**Refrigerant recovery and recharging cart**

**Who needs it and why**
- Car repair shops that service R134a air conditioning. One technician wheels the cart to the car.
- It takes out the refrigerant, cleans and stores it, evacuates the system, adds fresh oil, and recharges it with a set amount.

**Performance**
- Recovery: at least 300 g/min at the start, while the car is still under pressure.
- Evacuation: at least 70 L/min of pump flow.
- Charge: within 15 g of the set mass.
- Storage: at least 9 kg. A full store may stand at 60 °C without venting.
- Oil taken from the car is collected where it can be seen. A small refrigerant can may be added.

**Size, mass and handling**
- At most 750 mm wide, 650 mm deep and 1,350 mm high.
- At most 80 kg empty.
- At most 150 N at the handle to tip it for wheeling.
- The handle takes a 300 N pull, fore and aft or upward.
- It must not tip over on a 10° slope with a full store.

**Must mate with**
- R134a car service ports, 13 mm low side and 16 mm high side.
- Refrigerant cans with a 1/4 SAE flare, 7/16-20.
- A 110 V, 60 Hz socket, at most 10 A, by an IEC C13 lead.

**Environment and safety**
- Oily workshop floors, 5 to 35 °C.
- No live or turning part within reach without tools.
- All trapped refrigerant needs pressure relief.

**Service**
- The drier and the vacuum pump are changed with hand tools, without a torch.

**Business**
- 2,000 a year, at a middle price.
- The maker cuts, forms, machines, welds, coats and assembles metal. Regular suppliers offer castings, pressings, mouldings, machined parts, refrigeration components and electronics.

The designer's answer:

**What the car and the floor ask for**

The cart is a small refrigeration plant, a scale and a hand truck. Three cases size it: a full store in a hot place, a 300 N pull on the handle, and one person tipping about 80 kg.

Cars bring up to about 25 bar on a hot high side. The compressor is cut out at 17.5 bar. The tank relieves at 30 bar and liquid trapped in hoses and pipes at 35 bar, so both separators are rated at 36 bar.

**Where the heavy things go**

The tank is 219 mm across and, with its load, weighs about 19 kg on the scale. It could stand inside the cabinet, about 245 mm further forward. That adds 190 N × 0.245 m / 1.09 m = 43 N to the tipping force. I estimate 117 N with the tank behind, so an enclosed tank would need 160 N and miss the limit. It goes behind the cabinet, almost over the axle, where its valve can also be reached.

The vacuum pump could share the cabinet floor with the compressor. Side by side they need about 555 mm, and the cabinet has 470 mm inside. One behind the other they need at least 274 mm against 229 mm. A deeper cabinet would still meet the depth limit, but it would raise a 7 kg pump and put it behind panels. It goes on a low tray under the cabinet and slides out to the front.

The wheels stand outside the frame on a 567 mm track. With their cap nuts they set the width of 669 mm.

**One tube from rail to handle**

Rails, uprights and handle are one bent S235 tube, 31.75 × 1.5 mm. A 300 N pull puts 150 N on each side at up to 1.05 m from the rail corner: 157 N·m / 1,030 mm³ = 153 MPa, against a yield of 235 MPa. A second tube under the rails slopes down to two rubber feet. A U-bent flat bar carries the wheels and the scale.

Tube bending makes the frame from few joints. The R80 bends are 2.5 tube diameters. The rear tie and the lugs are laser-cut and welded on before painting.

**Weighing, not gauging**

A level gauge would be cheaper than a scale. In this tank 15 g of liquid is only about 0.35 mm of level, and warm liquid expands, so the gauge cannot meet the charge tolerance. A bought 50 kg single-point load cell carries the cradle. A stop screw sits 0.5 mm under its free end. The tank's girth bead stays 18 mm from the rear panel, and apart from the load cell only a flexible hose joins the tank to the cart.

The tank is two drawn P355 halves, 2.66 mm thick, butt-welded on a backing ring. At 30 bar the hoop stress is 3.0 × 108.2 / 2.66 = 122 MPa, and in the dished ends 3.0 × 197.3 × 1.36 / (2 × 2.66) = 151 MPa, against a yield of 355 MPa. It holds 11 L. Ten kilograms at 60 °C fill about 9.5 L at roughly 16 bar, so the relief stays shut.

**Recovery without drowning the compressor**

A bought regulator lets the refrigerant down to 2 bar. It then boils in a separator, warmed by a hot-gas coil, and leaves the car's oil behind. The vapour passes the drier and enters a hermetic compressor of 26 mm bore and 22.6 mm stroke. That is 12 cc × 3,500/min = 42 L/min. At about 13 g/L and 70% filling it moves about 380 g/min.

The separator shell is steel tube, 88.9 × 2 mm: 3.6 × 43.45 / 2 = 78 MPa at 36 bar. Its ends are drawn. A second vessel catches the compressor's oil, which a valve returns to the sump. The condenser has 11 tube rows through 111 aluminium fins, with a 120 mm fan. Air enters by louvres and floor slots and leaves at the front.

**One block for the valves**

Separate valves joined by tees would multiply the leak points. I gather four solenoid valves, three check valves, three relief valves, the switches and the transducer in one manifold of 6061 bar, 290 × 50.8 × 38.1 mm. At 2,000 a year, machined bar needs no casting tool and has no casting pores between galleries.

Each inlet pressure presses its valve shut. The 2 mm recovery orifice at 25 bar needs 7.9 N, plus 3 N of spring, against a 15 N coil. The vacuum orifice is 4 mm for flow. It would need over 30 N at 25 bar, so the controller opens it only when the car is empty.

The recovery valve has no check valve behind it, which would leave no room for a relief valve ahead of the regulator. The regulator shuts at 2 bar, so against a vacuum in the car the disc is lifted with 0.3 N/mm² × 3.14 mm² = 0.9 N, and its 3 N spring holds it. The controller shuts this valve whenever the compressor stops.

Two hand valves in a second block join the blue and red hoses to the circuit. Under it, a relief valve for each hose blows down through the head's floor into the cabinet, away from the operator and in front of the looms. Three gauges show low side, high side and tank.

**Sheet metal that opens where service needs it**

The panels are DC01 sheet, mostly 1.21 mm, laser-cut or punched and folded, so no press tools are needed beyond a standard louvre tool. Clinch nuts give the thin sheet full threads. A rear cover hangs on two hooks and hides the manifold and drier. A screwed hatch in front reaches the pipe fittings.

The head slopes 20° under the handle so that its gauges face the operator. A recess in the left side holds the fresh-oil bottle and the can port. The waste bottle hangs below the floor.

**What is bought**

Compressor, vacuum pump, fan, drier, load cell, solenoid operators, ball valves, regulator, relief valves, gauges, hoses, couplers and power supply are catalogue units. Small plastic parts such as knobs, caps and wheel rims are moulded outside.

**Order of assembly**

1. Weld and paint the frame; fit feet and wheels.
2. Fit the floor, then the rear panel with manifold and drier.
3. Fit air duct, condenser, separators and compressor.
4. Lower in the pipes. Only the compressor's three stubs are brazed here, while the cabinet is open.
5. Slide in the pump; fit head, left panel, load cell and wiring.
6. Fit control panel, cradle and tank, then the remaining panels, bottles and hoses. Leak-test before closing, and calibrate the scale.

**Check against the brief**

Four points below, slope, charge, environment and the handle's gap, call for changes that the model after this text does not have yet. They hold up its release.

- **Size:** met, 669 × 581 × 1,207 mm over cap nuts, clamp ears and handle, within 750 × 650 × 1,350 mm.
- **Empty mass:** estimated at 63 kg by module and about 71 kg by adding the pieces. Both are under 80 kg; to be weighed.
- **Tipping force:** about 117 N by estimate; to be tested.
- **Handle pull:** 153 MPa in the tube against a yield of 235 MPa, even without help from the cabinet. The upright lugs and their screws in the thin front panel take part of the pull and are to be tested.
- **10° slope:** the estimated centre of mass is 160 mm ahead of the axle and 470 mm high, so it tips near 19°; to be tested. Rolling is a weakness. With the wheels downhill the feet carry only 18% of the weight and would need a friction coefficient near 1. It must be parked across the slope or feet downhill, and on an oily slope the wheels need chocks. Both wheels must get a parking brake, which lets the whole weight grip and cuts the coefficient needed to tan 10° = 0.18. How it grips the moulded wheels and how the foot works it have to be worked out. Its hold on an oily floor has to be tested, and it adds some cost.
- **Recovery:** about 380 g/min by estimate; to be tested. Cooling at 35 °C is the least certain part, and the cut-out may interrupt recovery. The heat load and air flow must be worked out before release; a larger condenser or fan may be needed.
- **Evacuation:** met by the pump's rating of 85 L/min, against 70 L/min.
- **Charge within 15 g:** to be tested, because the tank hose pulls slightly on the scale. The red hose also keeps back up to 32 cm³ × 1.2 g/cm³ = 38 g of liquid, which would miss the limit. The controller must allow for it, or the car's compressor draw it in before uncoupling; neither is worked out yet.
- **Storage:** met, 10 kg against 9 kg, and no venting at 60 °C, where 16 bar stands against the relief's 30 bar.
- **Oil and can:** met, with separate bottles and a can port. Draining oil loses about 6 g of refrigerant by estimate.
- **Car, can and mains connections:** met, by 13 and 16 mm couplers, a 7/16-20 flare and a C14 inlet. The service hoses are only about 1.6 m long, so the cart must stand close to the car.
- **Supply:** met, 780 W / 110 V = 7.1 A, against 10 A.
- **Guarding:** met by screwed panels, the fan guard and the pump cowl. The widest air slots are 9 mm, too narrow for a 12 mm test finger.
- **Environment:** open. Tyres and feet are natural rubber, which oil swells; they must be of nitrile rubber instead. Work at 5 °C is to be tested.
- **Relief:** met, by a 30 bar valve at the tank and five of 35 bar. One of these serves the tank's hose gallery. Each service hose has its own, because liquid shut in between a coupler and its hand valve could not escape. The pipe between the hand valves and the manifold has one, because liquid there could only lift the charge valve's disc, at 3 N / 1.77 mm² = 17 bar above the tank side. The last is for the short stretch from the recovery valve to the regulator, which both shut on liquid when recovery is interrupted. These last two blow down under the rear cover, below the wiring. The pipe's 20 bar transducer and low-pressure switch are bought with a proof pressure of 45 bar.
- **Drier and pump change:** met, with hand tools and no torch. The pump's plug is inside the cabinet, so a panel has to come off as well.
- **Volume:** the processes suit 2,000 a year.
- **Price:** not costed; this must be done before release.

The handle clears the head by only 3 mm. Tipping is estimated to take up 1 to 2 mm of that, even with two shimmed lugs that tie the uprights to the cabinet. In proportion, a 300 N pull to the rear would take 2.5 to 5 mm, so the handle may then touch the head. The gap must grow to more than 5 mm, by a lower head or longer uprights.

design.py (build123d, millimetres) builds the pieces and their assembly, and ends with product, the parts list, where each made piece names the folder of its shop programs. Its other words: bodies: what moves as one, the first standing still; joins: how the copies of a body hold; joints: a tree, each at 0 in the pose drawn; stops: copies that meet at the end of a range; loops: pins that close a linkage; followers: pushed along until they touch; rolls: how it runs on the floor; springs: their two ends; cables: drawn only; order: each copy with the way it comes from, and how far; show: about six seconds of the product at work; along: threaded on before the wire is fixed; carries: the load of its use; yearly: how many are made in a year; spec: the ratings, loads, sizes and flows of such a product; drives: what moves each axis; tools: tool points with their payload; harnesses: wires and cables with their ends, holds and runs, cut to length. Part 1 of 7:

FILE: design.py
"""Refrigerant recovery and recharging cart. The tank is at the rear (-y); the operator stands at the front (+y)."""

import math

from build123d import *


UP, DOWN, LEFT, RIGHT, FRONT, REAR = (0, 0, 1), (0, 0, -1), (-1, 0, 0), (1, 0, 0), (0, 1, 0), (0, -1, 0)
SIDES = (-1, 1)
CUT = Mode.SUBTRACT

# Stock, holes and threads (diameter, pitch)
SHEET, PANEL_T, FLOOR_T, PLATE, BAR_T = 1.21, 1.52, 1.9, 3.04, 4.76
SEAM = 0.2
CLEAR = {2.5: 2.7, 3: 3.4, 4: 4.5, 5: 5.5, 6: 6.6, 8: 9, 12: 12.5}
CLINCH_HOLE = {3: 4.2, 4: 5.4, 5: 6.4, 6: 8.7}
# Serrated washers lock what shakes, and cut through the paint to earth frame and panels: outside and bore, and thickness
SERRATED, LOCK = {4: (8, 4.3), 5: (10, 5.3), 6: (11, 6.4)}, {4: 0.5, 5: 0.6, 6: 0.7}
STANDOFF_D, STUD_FLANGE, BOARD_T = 4.2, 0.8, 1.6
G18, R14, FLARE, M16F, M8F, NECK = (9.73, 0.907), (13.16, 1.337), (11.11, 1.27), (16, 1), (8, 1), (36, 1.5)
M3, M4, M5, M6, M8 = (3, 0.5), (4, 0.7), (5, 0.8), (6, 1), (8, 1.25)
FLARE_CORE, FLARE_NOSE, RUN_OUT = 9.9, 5.6, 2
FLARE_CONE = (FLARE[0] - FLARE_NOSE) / 2  # SAE J513, 1/4 inch: 45 degrees from the nose to the 7/16-20 thread
PORT_DEPTH, SPIGOT, COLLAR_D, COLLAR_H = 8.5, 7, 13.5, 3  # G1/8 port, and the male thread and collar that go into it
CORE_D = {G18: 8.8, M16F: 15, M8F: 7, M3: 2.5, M5: 4.2, M6: 5}
GALLERY_D, GALLERY_POINT, PASSAGE_D, PASSAGE_POINT = 6, 1.8, 5, 0.9
SPOT_D, SPOT_DEPTH = 16, 1  # a plug in a sawn end seals on a spot face, cut with its thread, to Ra 0.8
GLAND_D, GLAND_DEPTH, NECK_D, CARTRIDGE_THREAD, CORD = 16.8, 2.4, 14.4, 9.5, 1.5  # an M16x1 cartridge seals by an O-ring between its neck and the gland
GLAND_MOUTH, GLAND_LEAD = 17.6, 30  # the lead-in that takes the fitted ring, 17.4 across
FACE_CORD, FACE_GLAND, FACE_DEPTH = 1, 1.3, 0.75  # a stud seals by an O-ring under its shoulder: cord, and the gland's width and depth
GASKET_T, GASKET_GAP = 1, 0.8  # flat rubber, free and squeezed
# SAE J1926, 7/16-20: the port's mouth, the depth and angle of its taper, the stud's neck, and the O-ring between them
SAE_MOUTH, SAE_DEPTH, SAE_TAPER, SAE_NECK, SAE_RING = 12.45, 2.4, 12, 9.25, (8.92, 1.83)
SAE_THROAT, SAE_STUD = SAE_MOUTH - 2 * SAE_DEPTH * math.tan(math.radians(SAE_TAPER)), 10
BELL_PLAY, BELL_FLARE = 0.05, 0.6  # a vessel's lap is a taper, which rounds and centres what is pushed into it: play a side at its root, and more at its mouth

# Frame
TUBE_D, TUBE_WALL, TUBE_BEND = 31.75, 1.5, 80
TUBE_R = TUBE_D / 2
RAIL_X, RAIL_Z, RAIL_END, RAIL_FRONT = 229, 268, -228, 312
LEAN, SLOPE, KNEE_Z, HANDLE_L = 10, 20, 1062, 379
KNEE_Y = RAIL_FRONT - (KNEE_Z - RAIL_Z) * math.tan(math.radians(LEAN))
GRIP = (KNEE_Y - HANDLE_L * math.cos(math.radians(SLOPE)), KNEE_Z + HANDLE_L * math.sin(math.radians(SLOPE)))
LOOP_Z, LOOP_KNEE, LOOP_DROP, LOOP_L = RAIL_Z - TUBE_D, 16, 36, 296
NOSE_Y = LOOP_KNEE + LOOP_L * math.cos(math.radians(LOOP_DROP))
NOSE_Z = LOOP_Z - LOOP_L * math.sin(math.radians(LOOP_DROP))
DECK = RAIL_Z + TUBE_R
INNER_X = RAIL_X - TUBE_R
CAP_NECK, CAP_VENT = 16, 9
FOOT_X, FOOT_AHEAD, FOOT_D, FOOT_STUD, LUG_T = 135, 22, 34, 10, 6.35
FOOT_H = NOSE_Z - TUBE_R - LUG_T
BRACKET_X, BRACKET_W, BRACKET_Z, BRACKET_HOLE_X = 243, 50.8, 65, 171
BRACKET_TOP = LOOP_Z - math.sqrt(TUBE_R**2 - (BRACKET_X - RAIL_X) ** 2)
TRAY_Z, TRAY_X, TRAY_LIP = BRACKET_Z + BAR_T, 117, 14
TRAY_RIB = 35  # keeps the axle bracket straight under the scale
TIE_BOTTOM, TIE_SCREW_Z, TIE_TOP, TIE_GAP_X = 261, 272, 308, 70
TIE_SCREWS = [(x, TIE_SCREW_Z) for x in (-157, -94, 94, 157)]
REAR_SCREWS = [(s * 144, 298) for s in SIDES]
CROSS, CROSS_CORNER, CROSS_Y, CROSS_BOLT_X, CROSS_END = 19.05, 2.5, 126, 195, 223
CROSS_WASHER = (18, 6.4, 1.6)  # reaches the tube's side walls
# A lug on each upright is screwed to the cabinet's front over a shim, so that the handle stays clear of the head
STEADY, STEADY_X, STEADY_RISE, STEADY_HOLE, STEADY_SLOT, SHIM_T = (44, 26), 203, 321, 10, 12, CROSS_WASHER[2]
STEADY_SCREWS = [(s * STEADY_X, STEADY_RISE) for s in SIDES]

# Wheels
WHEEL_R, TYRE_W, RIM_R, RIM_W, WELL_R, RIM_WALL = 101.6, 45, 84, 43, 69, 3.5
HUB_D, HUB_L, HUB_BORE, SLEEVE_D, SLEEVE_WALL, SLEEVE_L = 22, 48, 16.1, 15.875, 1.8, 49
HUB_CORE = 15.2  # the bore as moulded, before it is reamed
LUGS, PETALS = 40, 8
DRAFT = 0.01  # slope of the hub's walls
BEAD_R, BEAD_W, BEAD_RIB = 78, 38, 7  # the tyre is stretched onto two ribs in the rim's well
SPOKES, SPOKE_T, SPOKE_H = 10, 2.2, 12.5  # ribs on both sides of the web, under the covers
AXLE_Y = -142
AXLE_WASHER, AXLE_NUT_H = (24, 13, 2.5), 6  # the washers overlap the hub's ends, and keep the covers on
AXLE_NUT_X = BRACKET_X + BAR_T + AXLE_WASHER[2]
SLEEVE_X = AXLE_NUT_X + AXLE_NUT_H + AXLE_WASHER[2]
WASHERS_X = (BRACKET_X + BAR_T, AXLE_NUT_X + AXLE_NUT_H, SLEEVE_X + SLEEVE_L)
WHEEL_X = SLEEVE_X + SLEEVE_L / 2

# Cabinet
CAB_X, CAB_TOP, CAB_DEPTH, ROOF_Y, BROW_Z, POCKET_Z = 236, 984, 229, 112, 957, 470
WALL_X = CAB_X - SHEET
FLOOR_Z = DECK + FLOOR_T
FLANGE, SCREW_IN = 25, 11.5
TOE_Y, TOE_RISE = 210, 3  # the front corners clear the rails' bends
FRONT_SETBACK = (TUBE_R + PLATE + SHIM_T) / math.cos(math.radians(LEAN))
WAIST_Z = RAIL_Z + (RAIL_FRONT - FRONT_SETBACK - CAB_DEPTH) / math.tan(math.radians(LEAN))


def front_y(z):
    """The cabinet's leaning front, just behind the uprights."""
    return RAIL_FRONT - FRONT_SETBACK - (z - RAIL_Z) * math.tan(math.radians(LEAN))


# The leaning front, in its own plane: x to the operator's right, y upward
CHEST = Plane((0, CAB_DEPTH, WAIST_Z), x_dir=LEFT, z_dir=(0, math.cos(math.radians(LEAN)), math.sin(math.radians(LEAN))))
HANGER_X, HANGER_RISE, HANGER_W, HANGER_REACH, HANGER_LIP, HANGER_FOOT, HANGER_HOLES = 156, 295, 20, 15, 22, 40, (-15, -31)
HANGER_SCREWS = [(s * HANGER_X, HANGER_RISE + y) for s in SIDES for y in HANGER_HOLES]
HATCH, HATCH_LAP, HATCH_RISE = (390, 240), 22, 128  # lets a spanner and a leak detector reach the pipes' fittings
HATCH_SCREWS = [(150 * k, HATCH_RISE + s * (HATCH[1] - HATCH_LAP) / 2) for s in SIDES for k in (-1, 0, 1)]

SIDE_SCREWS_REAR = [(SCREW_IN, 335 + 200 * k) for k in range(4)]
SIDE_SCREWS_FRONT = [(213, 392), *((front_y(z) - SCREW_IN, z) for z in (642, 912))]
SIDE_SCREWS = SIDE_SCREWS_REAR + SIDE_SCREWS_FRONT
FLOOR_LIP, POCKET_FOOT, TOE_SCREWS = 25, 28, [(150 * k, DECK + 14.5) for k in (-1, 0, 1)]  # the front is screwed to the floor
POCKET_LIP = 8  # turns the cut edge away from the hand
LOUVRE_L, LOUVRE_W, LOUVRE_H = 60, 12, 4.5
LOUVRES = [(s * 111, 378 + 30 * k) for s in SIDES for k in range(9)]
# Air comes in by the louvres and through the floor, and leaves by the front
INTAKE, INTAKES = (30, 9), [(12 * k, 28) for k in range(-11, 12)]
OUTLET, OUTLETS = (55, 6), [(12 * k, z) for k in range(-12, 13) for z in (430, 510, 575)]
RECESS_Y, RECESS_Z, RECESS_W, RECESS_H, RECESS_DEPTH = 111.5, 638.5, 153, 201, 70
RECESS_TOP = RECESS_Z + RECESS_H / 2
BRACE_X, BRACE_H, BRACE_FLANGE = 185, 45, 20
COVER_W, COVER_H, COVER_DEPTH, COVER_Z = 432, 296, 80, 824
HOOK_Z, HOOK_NECK, HOOK_DROP, HOOK_REACH, COVER_LIP = 945, 12, 6, 7, 20  # the cover hangs in two slots of the rear panel
HOOK_SLOT = (3, HOOK_NECK + HOOK_DROP + 2)
HOOK_SLOTS = [(s * (COVER_W - SHEET) / 2, HOOK_Z + HOOK_SLOT[1] / 2) for s in SIDES]
COVER_SCREWS = [(s * 60, COVER_Z - COVER_H / 2 - 12) for s in SIDES]
INLET_AT, INLET_CUT = (70, 420), (27.4, 31.4)  # IEC C14 with fuse drawer
SNAP_DEPTH, INLET_PINS = 20, {"L": (7, 3), "N": (-7, 3), "PE": (0, 7)}
GROMMET_HOLE = 20
LOOM_X, VALVE_LOOM_X = 210, -150  # mains run up the right corner, the scale's cable up the left
FLOOR_GROMMETS, REAR_GROMMET = [(35, 60), (-195, 36)], (VALVE_LOOM_X, 945)
LINE_WALL, LINE_ROOF = (-178, 915), (VALVE_LOOM_X, 88)  # where the tank gauge's line passes
ROOF_GROMMETS = [(x, 57) for x in (-LOOM_X, VALVE_LOOM_X, LOOM_X)]
STRAP_EARTH, SIDE_EARTH = (184, 330), (85, 365)  # the two ends of the right panel's earth wire
CABINET_EARTHS, LUG = [(202, 370), (184, 400), (220, 400)], 0.8

# Head
HEAD_X, HEAD_REAR, HEAD_FRONT, HEAD_GAP, HANDLE_GAP, CHEEK_FLANGE = 233, -98, 117, BAR_T, 3, 45
HEAD_Z = CAB_TOP + HEAD_GAP
HEAD_FLOOR = HEAD_Z + SHEET
HEAD_SCREWS = [(s * 195, y) for s in SIDES for y in (25, 90)]
HEAD_VENT, HEAD_VENTS = (40, 3), [s * (120 + 8 * k) for s in SIDES for k in range(10)]  # for the power supply's heat and the buzzer


def head_top(y):
    """The head's sloping top, just under the handle."""
    return KNEE_Z + (KNEE_Y - y) * math.tan(math.radians(SLOPE)) - (TUBE_R + HANDLE_GAP) / math.cos(math.radians(SLOPE))


# Control panel, in its own plane: x to the operator's right, y up the slope
DESK_Y = (HEAD_REAR + HEAD_FRONT) / 2
DESK = Plane((0, DESK_Y, head_top(DESK_Y)), x_dir=LEFT, z_dir=(0, math.sin(math.radians(SLOPE)), math.cos(math.radians(SLOPE))))
DESK_W, DESK_L = 420, (HEAD_FRONT - HEAD_REAR) / math.cos(math.radians(SLOPE))
DESK_SCREWS = [(s * 199, y) for s in SIDES for y in (-80, 80)]
GAUGES, GAUGE_D, GAUGE_SWEEP = [(-142, 35), (-47, 35), (-142, -60)], 63, 270  # low side, high side, tank
GAUGE_TOPS = {"low": 10, "high": 35, "tank": 35}  # every dial starts at -1 bar
GAUGE_HOLES = [(37.5 * math.cos(math.radians(a)), 37.5 * math.sin(math.radians(a))) for a in (90, 210, 330)]
GAUGE_SCREWS = [(x + u, y + v) for x, y in GAUGES for u, v in GAUGE_HOLES]
DISPLAY_AT, DISPLAY_BEZEL, DISPLAY_BOARD, DISPLAY_STANDOFF = (100, 55), (71, 24), (130, 80), 12
KEYPAD_AT, KEYPAD, SWITCH_AT, SWITCH_CUT, SWITCH_THROW = (100, -45), (69, 77), (-82, -55), (22, 30), 24
DIAL_D, DIAL_T, GAUGE_DEPTH, ARBOR_D, BOURDON_R, BOURDON_Z = 60, 0.8, 24, 2, 23, -12
GAUGE_GLASS = (DIAL_D + 1.5, 2, (0, 0, 5))
LCD, LCD_RISE, LCD_PIN_1, KEYPAD_TAIL, GAUGE_STEM = (80, 36), 2.5, (-32, 15.5), 30, 40
RELAY_AT, RELAY_BOARD, RELAY_STANDOFF, RIBBON_X = (-35, -43), (160, 90), 8, -72
SUPPLY_AT, SUPPLY, SUPPLY_HOLES = (170, -50), (99, 82, 30), [(-27.5, 0), (27.5, 0)]
TERMINAL_Z, TERMINAL_PITCH = 21, 9.5
HEAD_EARTHS, DESK_EARTH = [(160, 5), (68, SUPPLY_AT[1])], (-160, -14)


def corners(size, inset=5):
    return [(a * (size[0] / 2 - inset), b * (size[1] / 2 - inset)) for a in SIDES for b in SIDES]


def dial_angle(bar, top):
    """How far a gauge's hand turns from its zero."""
    return GAUGE_SWEEP * bar / (top + 1)


LCD_HOLES = corners(LCD, 2.5)
DISPLAY_POSTS = [(DISPLAY_AT[0] + x, DISPLAY_AT[1] + y) for x, y in corners(DISPLAY_BOARD)]
RELAY_POSTS = [(RELAY_AT[0] + x, RELAY_AT[1] + y) for x, y in corners(RELAY_BOARD)]
SUPPLY_SCREWS = [(SUPPLY_AT[0] + x, SUPPLY_AT[1] + y) for x, y in SUPPLY_HOLES]

# Valve block with the two hand valves, behind the head's front wall
BLOCK_L, BLOCK_DEPTH, BLOCK_H, BLOCK_Z = 182, 44.45, 25.4, 1024
BLOCK_Y = HEAD_FRONT - SHEET
HAND_X, TAP_X, SERVICE_X = 28, 50, 72
BLOCK_SCREWS, BLOCK_TAPPED = [(-51.5, -7.5), (0, 7.5), (51.5, -7.5)], 10  # hold the block to the wall, and take the pull of the hoses
NIPPLE_Z, SWIVEL_Z, NIPPLE_REACH, LINE_D = 10, 16, 17, 4  # side outlets for the gauge lines
BANJO_D, BANJO_TOP, BANJO_SEALS, BANJO_RING = 8, 17, (5.5, 14.5), (6.5, 1)
SIDE_GALLERY, COMMON_GALLERY, SEAT_BORE = -14.5, -29, 4.5
# Each hose's relief valve is screwed in from below through the head's floor, and blows through a hole in the roof into the cabinet
HOSE_RELIEFS = [((s * 62, SIDE_GALLERY, -BLOCK_H / 2), UP) for s in SIDES]
RELIEF_OUTLETS, RELIEF_HOLES = [(x, BLOCK_Y + y) for (x, y, _), _ in HOSE_RELIEFS], (20.5, 12)
SEAT_DEPTH, HAND_LIFT, STEM_SHOULDER, STEM_END, STEM_SQUARE = 19, 2, 18, 26, 5
SEAT_Z, HAND_TURN = -SEAT_DEPTH, 360 * HAND_LIFT / M8F[1]
BONNET_FLATS, BONNET_HEX, BONNET_D, BONNET_TOP, BONNET_COLLAR, BONNET_END, BONNET_BORE, BACK_SEAT = 22.225, 6, 14, 14, -1.4, -10, 10, 1
BONNET_PILOT, BONNET_GLAND, BONNET_THREAD, BONNET_HOLE = GLAND_D - 0.15, 3.6, 12, 28
PAD_D, PAD_T, PAD_POCKET, PAD_SUNK, PAD_LIP = 8.45, 3, 8.5, 2.5, 0.5
STEM_TIP, STEM_BACK, STEM_HEAD, STEM_ROOT, STEM_TAPPED = SEAT_Z + PAD_T - PAD_SUNK, BACK_SEAT - HAND_LIFT, BONNET_BORE - 0.08, 6.6, 7
STEM_GROOVE_D, STEM_GROOVE_Z = 7.6, -5.5
KNOB_R, KNOB_SKIRT, KNOB_WALL, KNOB_SOCKET = 20, 6, 2.5, STEM_END - STEM_SHOULDER

# Scale and tank
CELL, CELL_SPAN, CELL_PITCH = (130, 30, 22), 106, 15
CELL_X, CELL_Y, SEAT_H, SEAT_ENDS, RISER, RISER_L = -42, -147, 12.7, (-23, 21), 25.4, 36
SEAT_WALL, SEAT_CORNER = 2, 2.5
CELL_Z = TRAY_Z + SEAT_H
CELL_FIXED, CELL_LIVE = ([(CELL_X + end * CELL_SPAN / 2, CELL_Y + s * CELL_PITCH / 2) for s in SIDES] for end in SIDES)
STOP_AT, STOP_GAP = (CELL_X + 42, CELL_Y), 0.5  # overload stop
TANK_Y, TANK_R, TANK_WALL, TANK_CROWN, TANK_KNUCKLE = -130, 109.5, 2.66, 200, 36
TANK_BOTTOM, TANK_SEAM, TANK_TOP, TANK_FORM = 143, 288, 490, (TANK_R, TANK_CROWN, TANK_KNUCKLE)
BACKING_R, BACKING_W = TANK_R - TANK_WALL - 0.1, 20  # the girth seam is a butt weld through the whole wall, on a split ring that lines up the halves
GIRTH_W, GIRTH_CROWN, ROOT_GAP = 12, 2.4, 0.3  # the weld's bead, and the gap under it
BOSS_D, BOSS_HOLE, BOSS_NECK, BOSS_H, BOSS_THREAD, BOSS_BORE, BOSS_RISE = 34, 34.1, 22, 30, 12, 6.5, 14
RELIEF_TURN, RELIEF_TILT = 12, -16
VALVE_BOSS_Z = TANK_TOP + BOSS_RISE
# Both bosses stand square on the crown; their places on the tank's top half
BOSS_SEATS = [Pos(0, 0, TANK_TOP - TANK_SEAM - TANK_CROWN) * lean * Pos(0, 0, TANK_CROWN) for lean in (Rot(), Rot(Z=RELIEF_TURN) * Rot(Y=RELIEF_TILT))]
BOSSES = [Pos(0, TANK_Y, TANK_SEAM) * seat * Pos(0, 0, BOSS_RISE) for seat in BOSS_SEATS]
CRADLE_Z = CELL_Z + CELL[2] + RISER
CRADLE_R, CRADLE_H, CRADLE_RING, SLIT_ANGLE, FLAP_ANGLE = TANK_R + 0.3, 127, 44, 9, 150
BAND_R, BAND_W, EAR_L, EAR_GAP, EAR_HOLE = TANK_R + 0.02, 20, 28, 5, 17
RING_R, DIP_L = 75, 338  # tank's foot ring and dip tube
CRADLE = Location((0, TANK_Y, CRADLE_Z), (0, 0, SLIT_ANGLE))
EAR_ROOT, EAR_X = BAND_R + FLOOR_T, EAR_GAP / 2 + FLOOR_T

# Ball valves, bottles and hoses
VALVE_SHOULDER, VALVE_TOP, VALVE_SEAT, VALVE_END, VALVE_SOCKET, LEVER_FACE, BALL_R = 17, 35, -15, -25, 27, 22, 5.75
RECESS_VALVE_X, RECESS_VALVE_PITCH = -202, 48
OIL_VALVE, CAN_VALVE = ((RECESS_VALVE_X, RECESS_Y + s * RECESS_VALVE_PITCH / 2, RECESS_TOP - VALVE_SHOULDER) for s in SIDES)
DRAIN_VALVE = (180, 185, DECK - VALVE_SHOULDER)
TANK_VALVE = (0, TANK_Y, VALVE_BOSS_Z - VALVE_SEAT)
BOTTLE_D, BOTTLE_H, BOTTLE_WALL, CAP_D, CAP_H, CAP_TOP, CAP_THREAD, STEM_H = 54, 111, 2, 43, 22, 3, 12, 13
VENT_D, SKIRT_HOLE_L, SKIRT_HOLE_Z, CAP_TURN = 1.5, 5, -14, 15
STEM_D, STEM_THREAD, STEM_BORE, NIPPLE_L, NIPPLE_ROOT = 14, 8.8, 3.2, 18, 6.6
# An orifice in the stem meters the oil; the waste bottle's vents are 16 times as large, so that no pressure builds up in it
STEM_ORIFICE, STEM_WEB, DRAIN_VENTS, DRAIN_VENT_D, VENT_R = 2, 2, 4, 4, 12
SIPHON_D, SIPHON_BORE, SIPHON_L, BARB_D, BARB_L, BARB_CONE = 7, 5, 90, 5.6, 9, 3
CAP_Z = VALVE_SEAT - STEM_H - GASKET_GAP
HOSE_D, HOSE_BORE, HOSE_GRIP, HOSE_TURN = 11.5, 5, 10, 166
NUT_DEPTH, END_RISE, END_REACH, END_LENGTH, UNION_L = 9, 32, 22, 38, 18
KNURLS, CRIMPS, FERRULE_T = 30, 8, 0.7
HOSE_BEND, HOSE_LOOP, HOSE_LOW = 40, 84, 405
COUPLER_AT = (162, 244, 510)

# The induction motors of pump and compressor
MOTOR_BORE, AIR_GAP, STACK, MOTOR_SLOTS, SLOT_R, SLOT_W, END_TURNS = 56, 0.3, 44, 24, (30, 40), 4.5, 14

# Vacuum pump, about its own axis
PUMP_Y, PUMP_Z, PUMP_R = 100, 160, 61
COWL_END, MOTOR_END, TRESTLE_X, CASE_END = -172, -134, (-22, 2), 128
PUMP_INLET_X, PUMP_INLET_H, PUMP_NOSE, FILLER_X = 60, 85, 22, 102
# A hose leads from the pump's flare round to a union in the floor. With its nut and four bolts undone, the pump slides out to the front
PUMP_PORT, VACUUM_UNION, VACUUM_NOSE, PUMP_HOSE_BEND = (PUMP_INLET_X, 0, PUMP_INLET_H), (160, 86, DECK - VALVE_SHOULDER), -2, 48
# The oil filler is piped out to the front of the cart, where a funnel can stand in it
FILLER, FILLER_D, FILLER_WALL, FILLER_BEND, FILLER_RISE, FILLER_SEAT, FILLER_STUD = (FILLER_X, 30, 72), 12.7, 1, 26, 15, 10, 9
FILLER_PATH = [(0, 0, 0), (0, 35, 0), (0, 125, 12), (0, 125, 62)]
PUMP_BOLTS = [(x, y) for x in (-60, 40) for y in (-35, 35)]
PUMP_GLAND = (-42, 74, 0)
PUMP_SHAFT, PUMP_STACK_X, PUMP_BEARING, SEAL_BORE = 15, -100, (35, 15, 11), 26  # bearings 6202
BEARINGS_X = (MOTOR_END + 1, TRESTLE_X[0])
STAGE_D, STAGE_L, STAGE_DROP, DRUM_D = 58.1, 36, 5, 48  # sweeps 50 cc a turn
VANE_T, VANE_H, VANE_POCKET, VANE_PLAY, EXHAUST = 6, 22, 6, 0.06, (PUMP_INLET_X, 16, 35)
VANE_TIPS = [(PUMP_INLET_X, 0, s * STAGE_D / 2 - STAGE_DROP) for s in SIDES]
VANE_SEATS = [(x, y, z - s * (VANE_H - VANE_POCKET)) for (x, y, z), s in zip(VANE_TIPS, SIDES)]

# Compressor
COMP_X, COMP_Y, MOUNT_H, COMP_FOOT_T = -80, 126, 15, 3
COMP_Z = FLOOR_Z + MOUNT_H
COMP_SHELL, COMP_FEET = (200, 150, 180), corners((165, 101.6), 0)
COMP_MOUNTS = [(COMP_X + x, COMP_Y + y) for x, y in COMP_FEET]
STUB_X, STUB_PITCH, STUB_Z, STUB_TOP = 116, 25, 115, 160
BORE, THROW, ROD_L, CYLINDER_Z, CYLINDER_W, JOURNAL = 26, 11.3, 38, 132, 40, 18
SPRING_Z, SPRING_L, PEG_D, PEG_H, STATOR_Z, TABLE_Z = 12, 24, 9, 6, 42, (102, 110)
STATOR_BOLTS, HEAD_BOLTS = corners((84, 68), 0), corners((CYLINDER_W, CYLINDER_W), 4.5)
CYLINDER_X, REED_T, VALVE_PLATE_T, HEAD_T, REED_Y, REED_PORT = (23, THROW + ROD_L + 12.3), 0.2, 3, 14, 6.5, 5
HEAD_OUTLET = (-12, 5, 5)
FEED_THROUGH = (10 - COMP_SHELL[0] / 2, 0, 70)
COMP_TABS = (-COMP_SHELL[0] / 2 - 16, 0, 90)

# Copper tube: a pipe is brazed into the next size up, or gripped by a ferrule
PIPE_D, PORT_D, PIPE_WALL, PIPE_BEND, LAP = 6.35, 7.938, 0.7, 15, 10
PIPE_BORE = PIPE_D - 2 * PIPE_WALL
PIPE_HOLE, PORT_HOLE, PORT_BEND = 6.5, 8.1, 16
ELBOW_REACH, ELBOW_SEAT, ELBOW_MOUTH = 17, 8, 22
SOCKET_L, SOCKET_NUT, UNION_WEB, TRAP_CHECK_L = 14, 11, 6, 25

# Sprung poppets, in the relief valves and the oil trap's check valve
POPPET_D, POPPET_T, POPPET_LIFT, POPPET_BORE, POPPET_ROOM = 8.6, 3, 3, 13, 16
TRAP_CHECK_BORE, PIN_D = 6.5, 2.5
RELIEF_SEAT, RELIEF_L, RELIEF_GUIDE, RELIEF_CAP_Z, RELIEF_STEM = 3, 24, (15.4, 20.5), 14, 23

# Screw-down service couplers, along the spindle from the hose's axis toward the car
COUPLER_BACK, COUPLER_NUT, COUPLER_SEAT, COUPLER_FLOOR, COUPLER_L, COUPLER_BRANCH = -26, -16, 7, 21, 37, 30
COUPLER_LIFT, SPINDLE_SEALS, SPINDLE_RING = 7.5, (-12.5, 5), 5.5
COUPLER_TURN = 360 * COUPLER_LIFT / M8[1]

# Suction regulator, along its pin
REG_STUB, REG_OUTLET, REG_SOCKET, REG_SEAT, REG_LIFT = 45, 11, 16, 3, 1.5
REG_BORE, REG_PISTON, REG_GROOVE, REG_TOP = 24, (18, 24), 20.6, 52

# Manifold, outside the rear panel under the cover
MANIFOLD_X, MANIFOLD_DEPTH, MANIFOLD_H, MANIFOLD_Z = (-207, 83), 50.8, 38.1, 760
LIQUID_X, OIL_X, CAN_X, COMMON_X, VACUUM_X, RECOVERY_X, RETURN_X, SUMP_X = (-188 + 36 * k for k in range(8))
LOW_ROW, HIGH_ROW, CHAMBER, PLUNGER_LIFT = 10, 24, 17, 0.8
SWITCH_Y, RETURN_Y, GALLERY_Y, FEED_Y, HOSE_Y = -14.5, -19.5, -27, -33, -41
CROWN_LAND, CROWN_H, MANIFOLD_TAPPED = 0.4, 1, 13
COIL_TABS, SWITCH_H, TRANSDUCER_H, TAB_PITCH, TAB_L = (0, -15, 24), 40, 42, 10, 8
MANIFOLD_TOP = MANIFOLD_Z + MANIFOLD_H
PORTS = {LIQUID_X: HIGH_ROW, OIL_X: LOW_ROW, CAN_X: LOW_ROW, COMMON_X: LOW_ROW,
         VACUUM_X: LOW_ROW, RECOVERY_X: LOW_ROW, RETURN_X: HIGH_ROW, SUMP_X: LOW_ROW}
SOLENOIDS = {"charge": (OIL_X, GALLERY_Y), "vacuum": (VACUUM_X, GALLERY_Y), "recovery": (RECOVERY_X, GALLERY_Y), "oil return": (RETURN_X, RETURN_Y)}
# Each valve's inlet lies over its disc and presses it shut. The vacuum valve is opened only once the car is empty, and so can be large
ORIFICES = {"charge": 1.5, "vacuum": 4, "recovery": 2, "oil return": 1.5}
SENSORS, TANK_TAP_X = [(LIQUID_X, SWITCH_Y), (CAN_X, GALLERY_Y), (COMMON_X, FEED_Y), (SUMP_X, RETURN_Y)], -168  # high and low switch, transducer, drain switch
INSERT_D, INSERT_L, INSERT_PRESS, LIQUID_SEAT = 8.6, 9.5, 0.04, 19
# The way that each check valve lets through, and its depth. Two are trapped behind their elbows; the tank presses the first onto a shoulder
CHECKS = {LIQUID_X: (REAR, LIQUID_SEAT), OIL_X: (REAR, SPIGOT), CAN_X: (REAR, SPIGOT)}
STRAINER_Z, STRAINER_L, STRAINER_BORE = 13.5, 7, 7
INSERT_BORE, INSERT_SEAT, CHECK_BALL, CHECK_PORT, CHECK_LIFT, CHECK_SPRING = 7.7, 0.8, 3.5, 2.5, 1.8, (2.6, 0.2)
BALL_Z = INSERT_SEAT + math.sqrt(CHECK_BALL**2 - CHECK_PORT**2) / 2
BALL_SPRING = (BALL_Z + math.sqrt(CHECK_BALL**2 - (CHECK_SPRING[0] - 2 * CHECK_SPRING[1]) ** 2) / 2, INSERT_L - 0.7)
CORE_TUBE, PLUNGER_D, PLUNGER_TOP, PLUNGER_WELL, WELL_D, DISC_D, DISC_T = 12.2, 11, 20, 14, 4.2, 7, 2.5
SOLENOID_Z, SOLENOID_W, SOLENOID_WALL, WINDING, YOKE_T, YOKE_W = (6, 36), 26, 3, (24, 13.6), 2, 24
PLUNGER_SPRING = (PLUNGER_TOP - PLUNGER_WELL, PLUNGER_TOP + PLUNGER_LIFT)
MANIFOLD_SCREWS = [(x, MANIFOLD_H / 2) for x in (-134, 46)]
ROOF_PIPES = [(COMMON_X, ELBOW_REACH), LINE_ROOF]
DRIER_X, DRIER_Z, DRIER_D, DRIER_L, SWIVEL_REACH = -25, 898, 54, 120, 24
DRIER_Y, DRIER_CORE = -DRIER_D / 2, 54
DRIER_OUT, DRIER_IN = (DRIER_X + s * (DRIER_L / 2 - NUT_DEPTH + SWIVEL_REACH) for s in SIDES)
STRAP_SCREW = 40
STRAP_SCREWS = [(DRIER_X, DRIER_Z + s * STRAP_SCREW) for s in SIDES]

# Separators. Both are rated above the line relief's 35 bar
VESSEL_BAR = 36
CAP_T, CAP_LAP, CAP_CORNER, SHELL_WALL, PORT_RISE = 3.42, 9, 10, 2, 24
SEP_D, SEP_H, SEP_X, SEP_Z, SEP_STRAP_Z, SEP_STUD = 88.9, 200, 125, 660, 70, 57
SEP_CROWN, SEP_SHELL = 80, (23.5, 176.5)
SEP_Y = SHEET + BAR_T + SEP_D / 2
SEP_STUDS = [(SEP_X + s * SEP_STUD, SEP_Z + SEP_STRAP_Z) for s in SIDES]
COIL_R, COIL_REACH, COIL_PITCH, COIL_TURNS, COIL_Z, COIL_LEAD = 20, 25, 10, 7.5, 22, 5
SEP_PORTS = {"inlet": (0, 0), "outlet": (-22, -22), "drain": (-22, 22), "hot": (COIL_REACH, COIL_R), "cooled": (COIL_REACH, -COIL_R)}
COIL_ENDS = ("hot", "cooled")
SEP_HOLES = [(PIPE_HOLE if name in COIL_ENDS else PORT_HOLE, *at) for name, at in SEP_PORTS.items()]
TRAP_D, TRAP_H, TRAP_X, TRAP_Y = 63.5, 160, 118, 150
TRAP_CROWN, TRAP_SHELL = 60, (15, 141)
TRAP_PORTS = {"inlet": (-17, 0), "outlet": (8.5, -15), "oil": (8.5, 15)}
TRAP_HOLES = [(PORT_HOLE, *at) for at in TRAP_PORTS.values()]
PORT_TUBES = {"short": 44, "injector": 174, "drain": 210, "inlet": 94, "oil": 175}
JET_D, JETS = 2, [(0, -PORT_D / 2, PORT_TUBES["injector"] - 10 * k) for k in (1, 2, 3)]
PLUG_D, PLUG_HEAD, PLUG_L = 7.8, 2, 5
BAFFLE_D, BAFFLE_Z, DEMISTER_H, SIEVE_D, SIEVE_PITCH = TRAP_D - 2 * SHELL_WALL - 0.6, 100, 30, 4, 7
BAFFLE_TUBES = [TRAP_PORTS["inlet"], TRAP_PORTS["oil"]]
SIEVE = [at for at in ((SIEVE_PITCH * i, SIEVE_PITCH * j) for i in range(-3, 4) for j in range(-3, 4))
         if math.hypot(*at) < BAFFLE_D / 2 - SIEVE_D and all(math.dist(at, tube) > PORT_D for tube in BAFFLE_TUBES)]
COIL_TOP = SEP_H + PORT_RISE  # the coil's own ends come out through the top: it has no joint inside

# Condenser and fan
COND_X, COND_Z, COND_H, COND_DEPTH, COND_FLANGE = 143, 500, 280, 45, 21
ROWS, ROW_PITCH, FINS, FIN_PITCH, FIN_T, FIN_W = 11, 25.4, 111, 2.5, 0.2, 22
# The coil leans in its casing: the room behind it widens toward the duct below, and the room before it toward the fan
CORE_Y, CORE_LEAN, CORE_THROAT = 24.5, 3.5, 22
CORE = Pos(0, CORE_Y, COND_Z) * Rot(X=CORE_LEAN)
LACING_HOLE, EXPANDED_D, EXPANDED_X = 8.15, 8.24, COND_X + 1  # the tubes slip through fins and casing, and are then expanded until they stretch every collar
ROW_Z = [ROW_PITCH * (k - ROWS // 2) for k in range(ROWS)]
TUBE_END, TAIL_RISE, RETURN_LEG = COND_X + 12, 40, LAP + 2
TAIL_PATH = [(-TUBE_END, 0, 0), (-LIQUID_X, 0, 0), (-LIQUID_X, 0, TAIL_RISE)]
INLET_REACH, INLET_RISE = 55, 38  # gives the spanner room
INLET_PATH = [*TAIL_PATH[:2], (-LIQUID_X, INLET_REACH, 0), (-LIQUID_X, INLET_REACH, INLET_RISE)]
ROW_AXES = [(CORE * Pos(0, 0, z)).position for z in ROW_Z]
HAIRPIN_ROWS, RETURN_ROWS = range(2, ROWS - 1, 2), [(0, 1), *((row, -1) for row in range(1, ROWS - 1, 2))]  # the lower row of each, and a bend's side
COND_STUDS = [(a * TUBE_END, b * (ROW_Z[-1] - ROW_PITCH / 2)) for a in SIDES for b in SIDES]
WALL_STUDS = [(x, COND_Z + z) for x, z in COND_STUDS]
DUCT_Z, DUCT_NOTCH = (FLOOR_Z + 0.5, COND_Z - COND_H / 2 - 3), (10, TIE_TOP + 2)
DUCT_STUDS = [(s * TUBE_END, 337) for s in SIDES]
FAN, FAN_DEPTH, FAN_Z, GUARD_WIRE = 120, 38, 72, 1.6
FAN_HOLES = corners((105, 105), 0)
FAN_LEADS = (FAN / 2, 42, 14)

# Rail that steadies the long pipes
STAY_X, STAY_Z, STAY_W, STAY_FOOT, CLIP_Y, CLIP_T, CLIP_REACH = (-122, 74), 685, 20, 24, 116, 1.2, 10
STAY_Y = CLIP_Y - PIPE_D / 2 - CLIP_T
STAY_STUDS = [(x + s * (STAY_FOOT - 9), STAY_Z) for x, s in zip(STAY_X, SIDES)]
DRAIN_X, SUMP_CLIP_X = 61, -4
CLIPPED = {"Vacuum pipe": VACUUM_X, "Drain pipe": DRAIN_X, "Suction pipe": DRIER_OUT, "Oil return pipe": RETURN_X, "Sump pipe": SUMP_CLIP_X}

# Tie mounts: the copy that each is stuck to, its place, the way it faces, the way of the loom, and the loom's radius
TIE_MOUNT_H, LOOM_TOP, TIE_PITCH, CASING_Y = 4.5, 890, 120, SHEET + COND_DEPTH
TIES = {
    **{f"mains{k + 1}": ("Rear panel-1", (LOOM_X, SHEET, LOOM_TOP - k * TIE_PITCH), FRONT, DOWN, 4.8) for k in range(4)},
    **{f"scale{k + 1}": ("Rear panel-1", (-LOOM_X, SHEET, LOOM_TOP - k * TIE_PITCH), FRONT, DOWN, 2) for k in range(5)},
    "scale6": ("Floor-1", (-120, 56, DECK), DOWN, RIGHT, 2),
    "scale7": ("Floor-1", (-25, 56, DECK), DOWN, RIGHT, 2),
    "scale8": ("Pump tray-1", (60, -25, TRAY_Z), UP, REAR, 2),
    "scale9": ("Pump tray-1", (-35, -72, TRAY_Z), UP, LEFT, 2),
    "motors1": ("Condenser casing-1", (122, CASING_Y, 495), FRONT, LEFT, 4.5),
    "motors2": ("Condenser casing-1", (0, CASING_Y, 495), FRONT, LEFT, 2.7),
    "motors3": ("Condenser casing-1", (-122, CASING_Y, 495), FRONT, LEFT, 2.7),
    "cord1": ("Condenser casing-1", (FLOOR_GROMMETS[0][0], CASING_Y, 380), FRONT, DOWN, 3),
    "head1": ("Head shell-1", (135, 45, HEAD_FLOOR), UP, LEFT, 4.8),
    "head2": ("Head shell-1", (70, 18, HEAD_FLOOR), UP, LEFT, 3.7),
    "valves1": ("Head shell-1", (VALVE_LOOM_X, -5, HEAD_FLOOR), UP, FRONT, 3.8),
    "valves2": ("Rear panel-1", (VALVE_LOOM_X, 0, 895), REAR, DOWN, 3.8),
    "valves3": ("Manifold-1", (-85, -MANIFOLD_DEPTH, MANIFOLD_Z + MANIFOLD_H / 2), REAR, RIGHT, 2.4),
    "valves4": ("Manifold-1", (-35, -MANIFOLD_DEPTH, MANIFOLD_Z + MANIFOLD_H / 2), REAR, RIGHT, 2),
    **{f"line{k}": ("Head shell-1", (x, 58, HEAD_FLOOR), UP, RIGHT, LINE_D / 2) for k, x in enumerate((-65, 25), 1)},
    "valves5": ("Manifold-1", (-120, -MANIFOLD_DEPTH, MANIFOLD_Z + MANIFOLD_H / 2), REAR, RIGHT, 2.4),
    "supply1": ("Head shell-1", (72, -80, HEAD_FLOOR), UP, LEFT, 2),
    "valves6": ("Manifold-1", (40, -MANIFOLD_DEPTH, MANIFOLD_Z + MANIFOLD_H / 2), REAR, RIGHT, 2),
}


def run(start, height, *rest):
    """A pipe that rises from one socket to a height, passes the points (x, y) or (x, y, z), and drops into another socket."""
    points = [start, (*start[:2], height)]
    for point in rest[:-1]:
        points.append((*point, points[-1][2])[:3])
    return [*points, (*rest[-1][:2], points[-1][2]), rest[-1]]


# The mouths of the vessels' and the condenser's tubes, each of which carries a ferrule union
SEP_MOUTHS = {name: (SEP_X + x, SEP_Y + y, SEP_Z + SEP_H + PORT_RISE) for name, (x, y) in SEP_PORTS.items()}
TRAP_MOUTHS = {name: (TRAP_X + x, TRAP_Y + y, FLOOR_Z + TRAP_H + PORT_RISE) for name, (x, y) in TRAP_PORTS.items()}
COND_MOUTHS = [tuple(ROW_AXES[-1] + (-LIQUID_X, INLET_REACH, INLET_RISE)), tuple(ROW_AXES[0] + (LIQUID_X, 0, TAIL_RISE))]
UNIONS = {"Injector-1": SEP_MOUTHS["inlet"], "Port stub-1": SEP_MOUTHS["outlet"], "Drain tube-1": SEP_MOUTHS["drain"],
          "Oil trap inlet-1": TRAP_MOUTHS["inlet"], "Oil pickup-1": TRAP_MOUTHS["oil"], "Condenser inlet-1": COND_MOUTHS[0], "Condenser tail-1": COND_MOUTHS[1]}

# The floor of each pipe socket, and the pipes' runs, which keep 10 apart
AT_MANIFOLD = {x: (x, ELBOW_REACH, MANIFOLD_Z + z + ELBOW_SEAT) for x, z in PORTS.items()}
AT_SEP = {name: (x, y, z + UNION_WEB) for name, (x, y, z) in SEP_MOUTHS.items()}
AT_TRAP = {name: (x, y, z + (TRAP_CHECK_L if name == "outlet" else UNION_WEB)) for name, (x, y, z) in TRAP_MOUTHS.items()}
AT_COMP = {name: (COMP_X + STUB_X, COMP_Y + k * STUB_PITCH, COMP_Z + STUB_TOP - LAP) for name, k in (("discharge", -1), ("sump", 0), ("suction", 1))}
AT_VALVE = {valve: (*valve[:2], valve[2] + VALVE_SOCKET) for valve in (OIL_VALVE, CAN_VALVE, DRAIN_VALVE, VACUUM_UNION)}
AT_DRIER = {x: (x, DRIER_Y, DRIER_Z + ELBOW_SEAT) for x in (DRIER_IN, DRIER_OUT)}
AT_COND_IN, AT_COND_OUT = ((x, y, z + UNION_WEB) for x, y, z in COND_MOUTHS)
AT_REGULATOR = tuple(Vector(AT_MANIFOLD[RECOVERY_X]) + (0, REG_OUTLET, REG_STUB + REG_SOCKET))
AT_BLOCK = (0, BLOCK_Y - BLOCK_DEPTH - ELBOW_REACH, BLOCK_Z + ELBOW_SEAT)
LOW_RUN, HIGH_RUN, SEP_RUN, DRIER_RUN = 815, 835, 925, 942
SWING_X, SWING_Y, SWING_Z = 64, (130, 181), (380, 530)  # a loop in the discharge pipe lets the compressor move on its mounts
SUMP_RUN, SUMP_LOOP = 865, 628  # so does one in the sump pipe, below its clip
# To change the drier, its strap and the two ferrule nuts are undone: it drops off its pipes with both elbows, and no pipe is bent
PIPE_SLOT, PIPE_SLOTS = (56, 30), [(x + s * NUT_DEPTH, DRIER_RUN) for x, s in zip((DRIER_OUT, DRIER_IN), SIDES)]

PIPES = {
    "Liquid pipe": run(AT_COND_OUT, 460, (LIQUID_X, ELBOW_REACH, 495), (LIQUID_X, ELBOW_REACH, 756), (LIQUID_X, 62), (LIQUID_X, 62, HIGH_RUN), AT_MANIFOLD[LIQUID_X]),
    "Oil pipe": run(AT_VALVE[OIL_VALVE], LOW_RUN, (OIL_X, OIL_VALVE[1]), AT_MANIFOLD[OIL_X]),
    "Can pipe": run(AT_VALVE[CAN_VALVE], LOW_RUN, (CAN_X, CAN_VALVE[1]), AT_MANIFOLD[CAN_X]),
    "Vacuum pipe": run(AT_MANIFOLD[VACUUM_X], HIGH_RUN, (VACUUM_X, CLIP_Y), (VACUUM_X, CLIP_Y, 605), AT_VALVE[VACUUM_UNION]),
    "Condenser pipe": run(AT_SEP["cooled"], SEP_RUN, AT_COND_IN),
    "Drier pipe": run(AT_SEP["outlet"], DRIER_RUN, (DRIER_IN, AT_SEP["outlet"][1]), AT_DRIER[DRIER_IN]),
    "Recovery pipe": run(AT_REGULATOR, 960, AT_SEP["inlet"]),
    "Discharge pipe": run(AT_COMP["discharge"], SWING_Z[1], (SWING_X, SWING_Y[0]), *((SWING_X, y, SWING_Z[0]) for y in SWING_Y),
                          (SWING_X, SWING_Y[1], SWING_Z[1]), AT_TRAP["inlet"]),
    "Sump pipe": run(AT_MANIFOLD[SUMP_X], SUMP_RUN, (SUMP_CLIP_X, CLIP_Y), (SUMP_CLIP_X, CLIP_Y, SUMP_LOOP),
                     *((x, SWING_Y[1]) for x in (SUMP_CLIP_X, AT_COMP["sump"][0])), AT_COMP["sump"]),
    "Drain pipe": run(AT_SEP["drain"], SEP_RUN, (AT_SEP["drain"][0], CLIP_Y), (DRAIN_X, CLIP_Y), (DRAIN_X, CLIP_Y, 630), (DRAIN_VALVE[0], CLIP_Y), AT_VALVE[DRAIN_VALVE]),
    "Hot gas pipe": run(AT_TRAP["outlet"], SEP_RUN, AT_SEP["hot"]),
    "Suction pipe": run(AT_DRIER[DRIER_OUT], DRIER_RUN, (DRIER_OUT, CLIP_Y), (DRIER_OUT, CLIP_Y, 560), AT_COMP["suction"]),
    "Oil return pipe": run(AT_TRAP["oil"], 658, (RETURN_X, AT_TRAP["oil"][1]), (RETURN_X, CLIP_Y), (RETURN_X, CLIP_Y, HIGH_RUN), AT_MANIFOLD[RETURN_X]),
    "Common pipe": run(AT_MANIFOLD[COMMON_X], 1065, AT_BLOCK),
}


# ---------------------------------------------------------------- Features


def on(point, way=UP, across=None):
    """A place whose z points one way, and whose x points across."""
    return Plane(point, x_dir=across, z_dir=way).location


def block(xs, ys, zs, mode=Mode.ADD):
    with Locations((min(xs), min(ys), min(zs))):
        Box(*(abs(b - a) for a, b in (xs, ys, zs)), align=Align.MIN, mode=mode)


def span(size, middle=0):
    return middle - size / 2, middle + size / 2


def boss(d, length, *starts, way=UP, mode=Mode.ADD):
    with Locations(*(on(start, way) for start in starts or [(0, 0, 0)])):
        Cylinder(d / 2, length, align=(Align.CENTER, Align.CENTER, Align.MIN), mode=mode)


def drill(d, depth, *starts, way=UP):
    boss(d, depth, *starts, way=way, mode=CUT)


def blind(d, depth, point, start, way):
    """A drilled hole, to the tip of its point."""
    drill(d, depth - point, start, way=way)
    with Locations(on(start, way) * Pos(0, 0, depth - point / 2)):
        Cone(d / 2, 0, point, mode=CUT)


def tap(size, depth, *starts, way=UP):
    """A blind tapped hole, with the tap's run-out below it."""
    drill(size[0], depth, *starts, way=way)
    drill(CORE_D[size], depth + RUN_OUT, *starts, way=way)


def hexagon(flats, z0, z1, plane=Plane.XY, mode=Mode.ADD):
    with BuildSketch(plane.offset(z0)) as section:
        RegularPolygon(flats / 2, 6, major_radius=False)
    extrude(section.sketch, z1 - z0, dir=plane.z_dir, mode=mode)


def slots(length, width, centres, plane, z0, z1, angle=0, mode=CUT):
    with BuildSketch(plane.offset(z0)) as section:
        with Locations(*centres):
            SlotOverall(length, width, rotation=angle)
    extrude(section.sketch, z1 - z0, dir=plane.z_dir, mode=mode)


def outline(points, plane):
    """A closed sketch through corners (u, v) or (u, v, radius)."""
    with BuildSketch(plane) as section:
        Polygon(*(point[:2] for point in points), align=None)
        for u, v, radius in (point for point in points if len(point) == 3):
            fillet(section.vertices().sort_by_distance((u, v, 0))[0], radius)
    return section.sketch


def prism(points, plane, z0, z1, mode=Mode.ADD):
    extrude(outline(points, plane.offset(min(z0, z1))), abs(z1 - z0), dir=plane.z_dir, mode=mode)


def rounded(length, width, radius):
    return [(a * length / 2, b * width / 2, radius) for a, b in ((-1, -1), (1, -1), (1, 1), (-1, 1))]


def turned(points, mode=Mode.ADD):
    """A body of revolution about z through corners (r, z) or (r, z, radius)."""
    revolve(outline(points, Plane.XZ), Axis.Z, mode=mode)


def fold(points, t, plane, z0, z1):
    """Folded sheet. The points are the corners of one face, with the metal on their left; the inside radius is t, or a point's third number."""
    path = [Vector(*point[:2]) for point in points]
    lefts = [Vector(a.Y - b.Y, b.X - a.X).normalized() for a, b in zip(path, path[1:])]
    near, far = [], []
    for given, corner, a, b in zip(points, path, [lefts[0], *lefts], [*lefts, lefts[-1]]):
        opposite, turn = corner + (a + b) * (t / (1 + a.dot(b))), a.cross(b).Z
        inside = given[2] if len(given) == 3 else t
        near.append((corner.X, corner.Y, inside + t * (turn > 0))[: 3 if turn else 2])
        far.append((opposite.X, opposite.Y, inside + t * (turn < 0))[: 3 if turn else 2])
    prism(near + far[::-1], plane, z0, z1)


def pan(length, width, depth, t=SHEET):
    """A folded tray on z = 0, open upward, with closed corners."""
    x, y, bend = length / 2, width / 2, 2 * t
    fold([(-x, depth), (-x, 0), (x, 0), (x, depth)], t, Plane.XZ, bend - y, y - bend)
    fold([(-y, depth), (-y, 0), (y, 0), (y, depth)], t, Plane.YZ, bend - x, x - bend)
    for s in SIDES:
        block((s * x, s * (x - t)), span(width), (bend + 0.5, depth))
        block(span(length - 2 * (t + SEAM)), (s * y, s * (y - t)), (bend + 0.5, depth))


def swept(path, d, bore, mode=Mode.ADD):
    with BuildSketch(Plane(path @ 0, z_dir=path % 0)) as section:
        Circle(d / 2)
        if bore:
            Circle(bore / 2, mode=CUT)
    sweep(section.sketch, path, mode=mode)


def bent(points, radius, d, bore, mode=Mode.ADD):
    with BuildLine() as path:
        FilletPolyline(*points, radius=radius)
    swept(path.wire(), d, bore, mode)


def glands(mouths, way, depth=GLAND_DEPTH):
    """The O-ring glands of M16x1 cartridges, with their lead-ins."""
    drill(GLAND_D, depth, *mouths, way=way)
    with Locations(*(on(mouth, way) for mouth in mouths)):
        Cone(GLAND_MOUTH / 2, GLAND_D / 2, (GLAND_MOUTH - GLAND_D) / 2 / math.tan(math.radians(GLAND_LEAD)), align=(Align.CENTER, Align.CENTER, Align.MIN), mode=CUT)


def spot_faces(ports):
    for mouth, way in ports:
        drill(SPOT_D, SPOT_DEPTH, mouth, way=-Vector(way))


def dish_depth(r, crown, knuckle):
    return crown - math.sqrt((crown - knuckle) ** 2 - (r - knuckle) ** 2)


def dished(form, t, rim, top):
    """A cup with a torispherical end, open downward. Its form is the outside radii of wall, crown and knuckle."""
    for inset, mode in ((0, Mode.ADD), (t, CUT)):
        r, crown, knuckle = (radius - inset for radius in form)
        angle, apex = math.asin((r - knuckle) / (crown - knuckle)), (0, top - inset)
        shoulder, blend = (r, top - dish_depth(*form)), (crown * math.sin(angle), apex[1] - crown * (1 - math.cos(angle)))
        with BuildSketch(Plane.XZ) as section:
            with BuildLine():
                Polyline(apex, (0, rim), (r, rim), shoulder)
                RadiusArc(shoulder, blend, -knuckle)
                RadiusArc(blend, apex, -crown)
            make_face()
        revolve(section.sketch, Axis.Z, mode=mode)


def make_ring(d, bore, length):
    with BuildPart() as ring:
        boss(d, length)
        drill(bore, length)
    return ring.part


# ---------------------------------------------------------------- Frame and wheels


def hoop(side):
    """Corners of a frame tube that runs up one side through the points (y, z), crosses over and comes back."""
    return [(-RAIL_X, *point) for point in side] + [(RAIL_X, *point) for point in side[::-1]]


FRAME_PATH = hoop([(RAIL_END, 0), (RAIL_FRONT, 0), (KNEE_Y, KNEE_Z - RAIL_Z), (GRIP[0], GRIP[1] - RAIL_Z)])
LOOP_PATH = hoop([(RAIL_END, 0), (LOOP_KNEE, 0), (NOSE_Y, NOSE_Z - LOOP_Z)])


def make_main_frame():
    with BuildPart() as frame:
        bent(FRAME_PATH, TUBE_BEND, TUBE_D, TUBE_D - 2 * TUBE_WALL)
    return frame.part


def make_lower_loop():
    with BuildPart() as loop:
        bent(LOOP_PATH, TUBE_BEND, TUBE_D, TUBE_D - 2 * TUBE_WALL)
    return loop.part


def make_tube_cap():
    """One plate closes a rail and the tube under it."""
    with BuildPart() as cap:
        with BuildSketch() as section:
            with GridLocations(TUBE_D, 0, 2, 1):
                Circle(TUBE_R)
            Rectangle(TUBE_R, CAP_NECK)
            fillet(section.vertices().sort_by_distance((0, 0, 0))[:4], 2)
        extrude(amount=FLOOR_T)
        drill(3, FLOOR_T, *((s * CAP_VENT, 0, 0) for s in SIDES))  # vents
    return cap.part


def make_axle_bracket():
    x, top = BRACKET_X + BAR_T, BRACKET_TOP - BRACKET_Z
    with BuildPart() as bracket:
        fold([(-x, top), (-x, 0, 5), (x, 0, 5), (x, top)], BAR_T, Plane.XZ, *span(BRACKET_W))
        drill(CLEAR[12], 2 * x, (-x, 0, WHEEL_R - BRACKET_Z), way=RIGHT)
        drill(CLEAR[8], BAR_T, *((s * BRACKET_HOLE_X, 0, 0) for s in SIDES))
        drill(CLEAR[6], BAR_T, *((u, v - AXLE_Y, 0) for u, v in CELL_FIXED))
        drill(M6[0], BAR_T, (STOP_AT[0], STOP_AT[1] - AXLE_Y, 0))  # overload stop
    return bracket.part


def make_pump_tray():
    rear, front = AXLE_Y + BRACKET_W / 2 - PUMP_Y, NOSE_Y - TUBE_R - PUMP_Y
    with BuildPart() as tray:
        fold([(TRAY_X, -TRAY_LIP), (TRAY_X, 0), (-TRAY_X, 0), (-TRAY_X, -TRAY_LIP)], FLOOR_T, Plane.XZ, -front, -rear - 3 * FLOOR_T)
        fold([(0, 0), (rear, 0), (rear, -TRAY_RIB)], FLOOR_T, Plane.YZ, *span(2 * (TRAY_X - 3 * FLOOR_T)))
        fillet(tray.edges().filter_by(Axis.Y).group_by(Axis.Z)[0], 10)
        drill(CLEAR[6], FLOOR_T, *((x, y, 0) for x, y in PUMP_BOLTS), way=DOWN)
    return tray.part
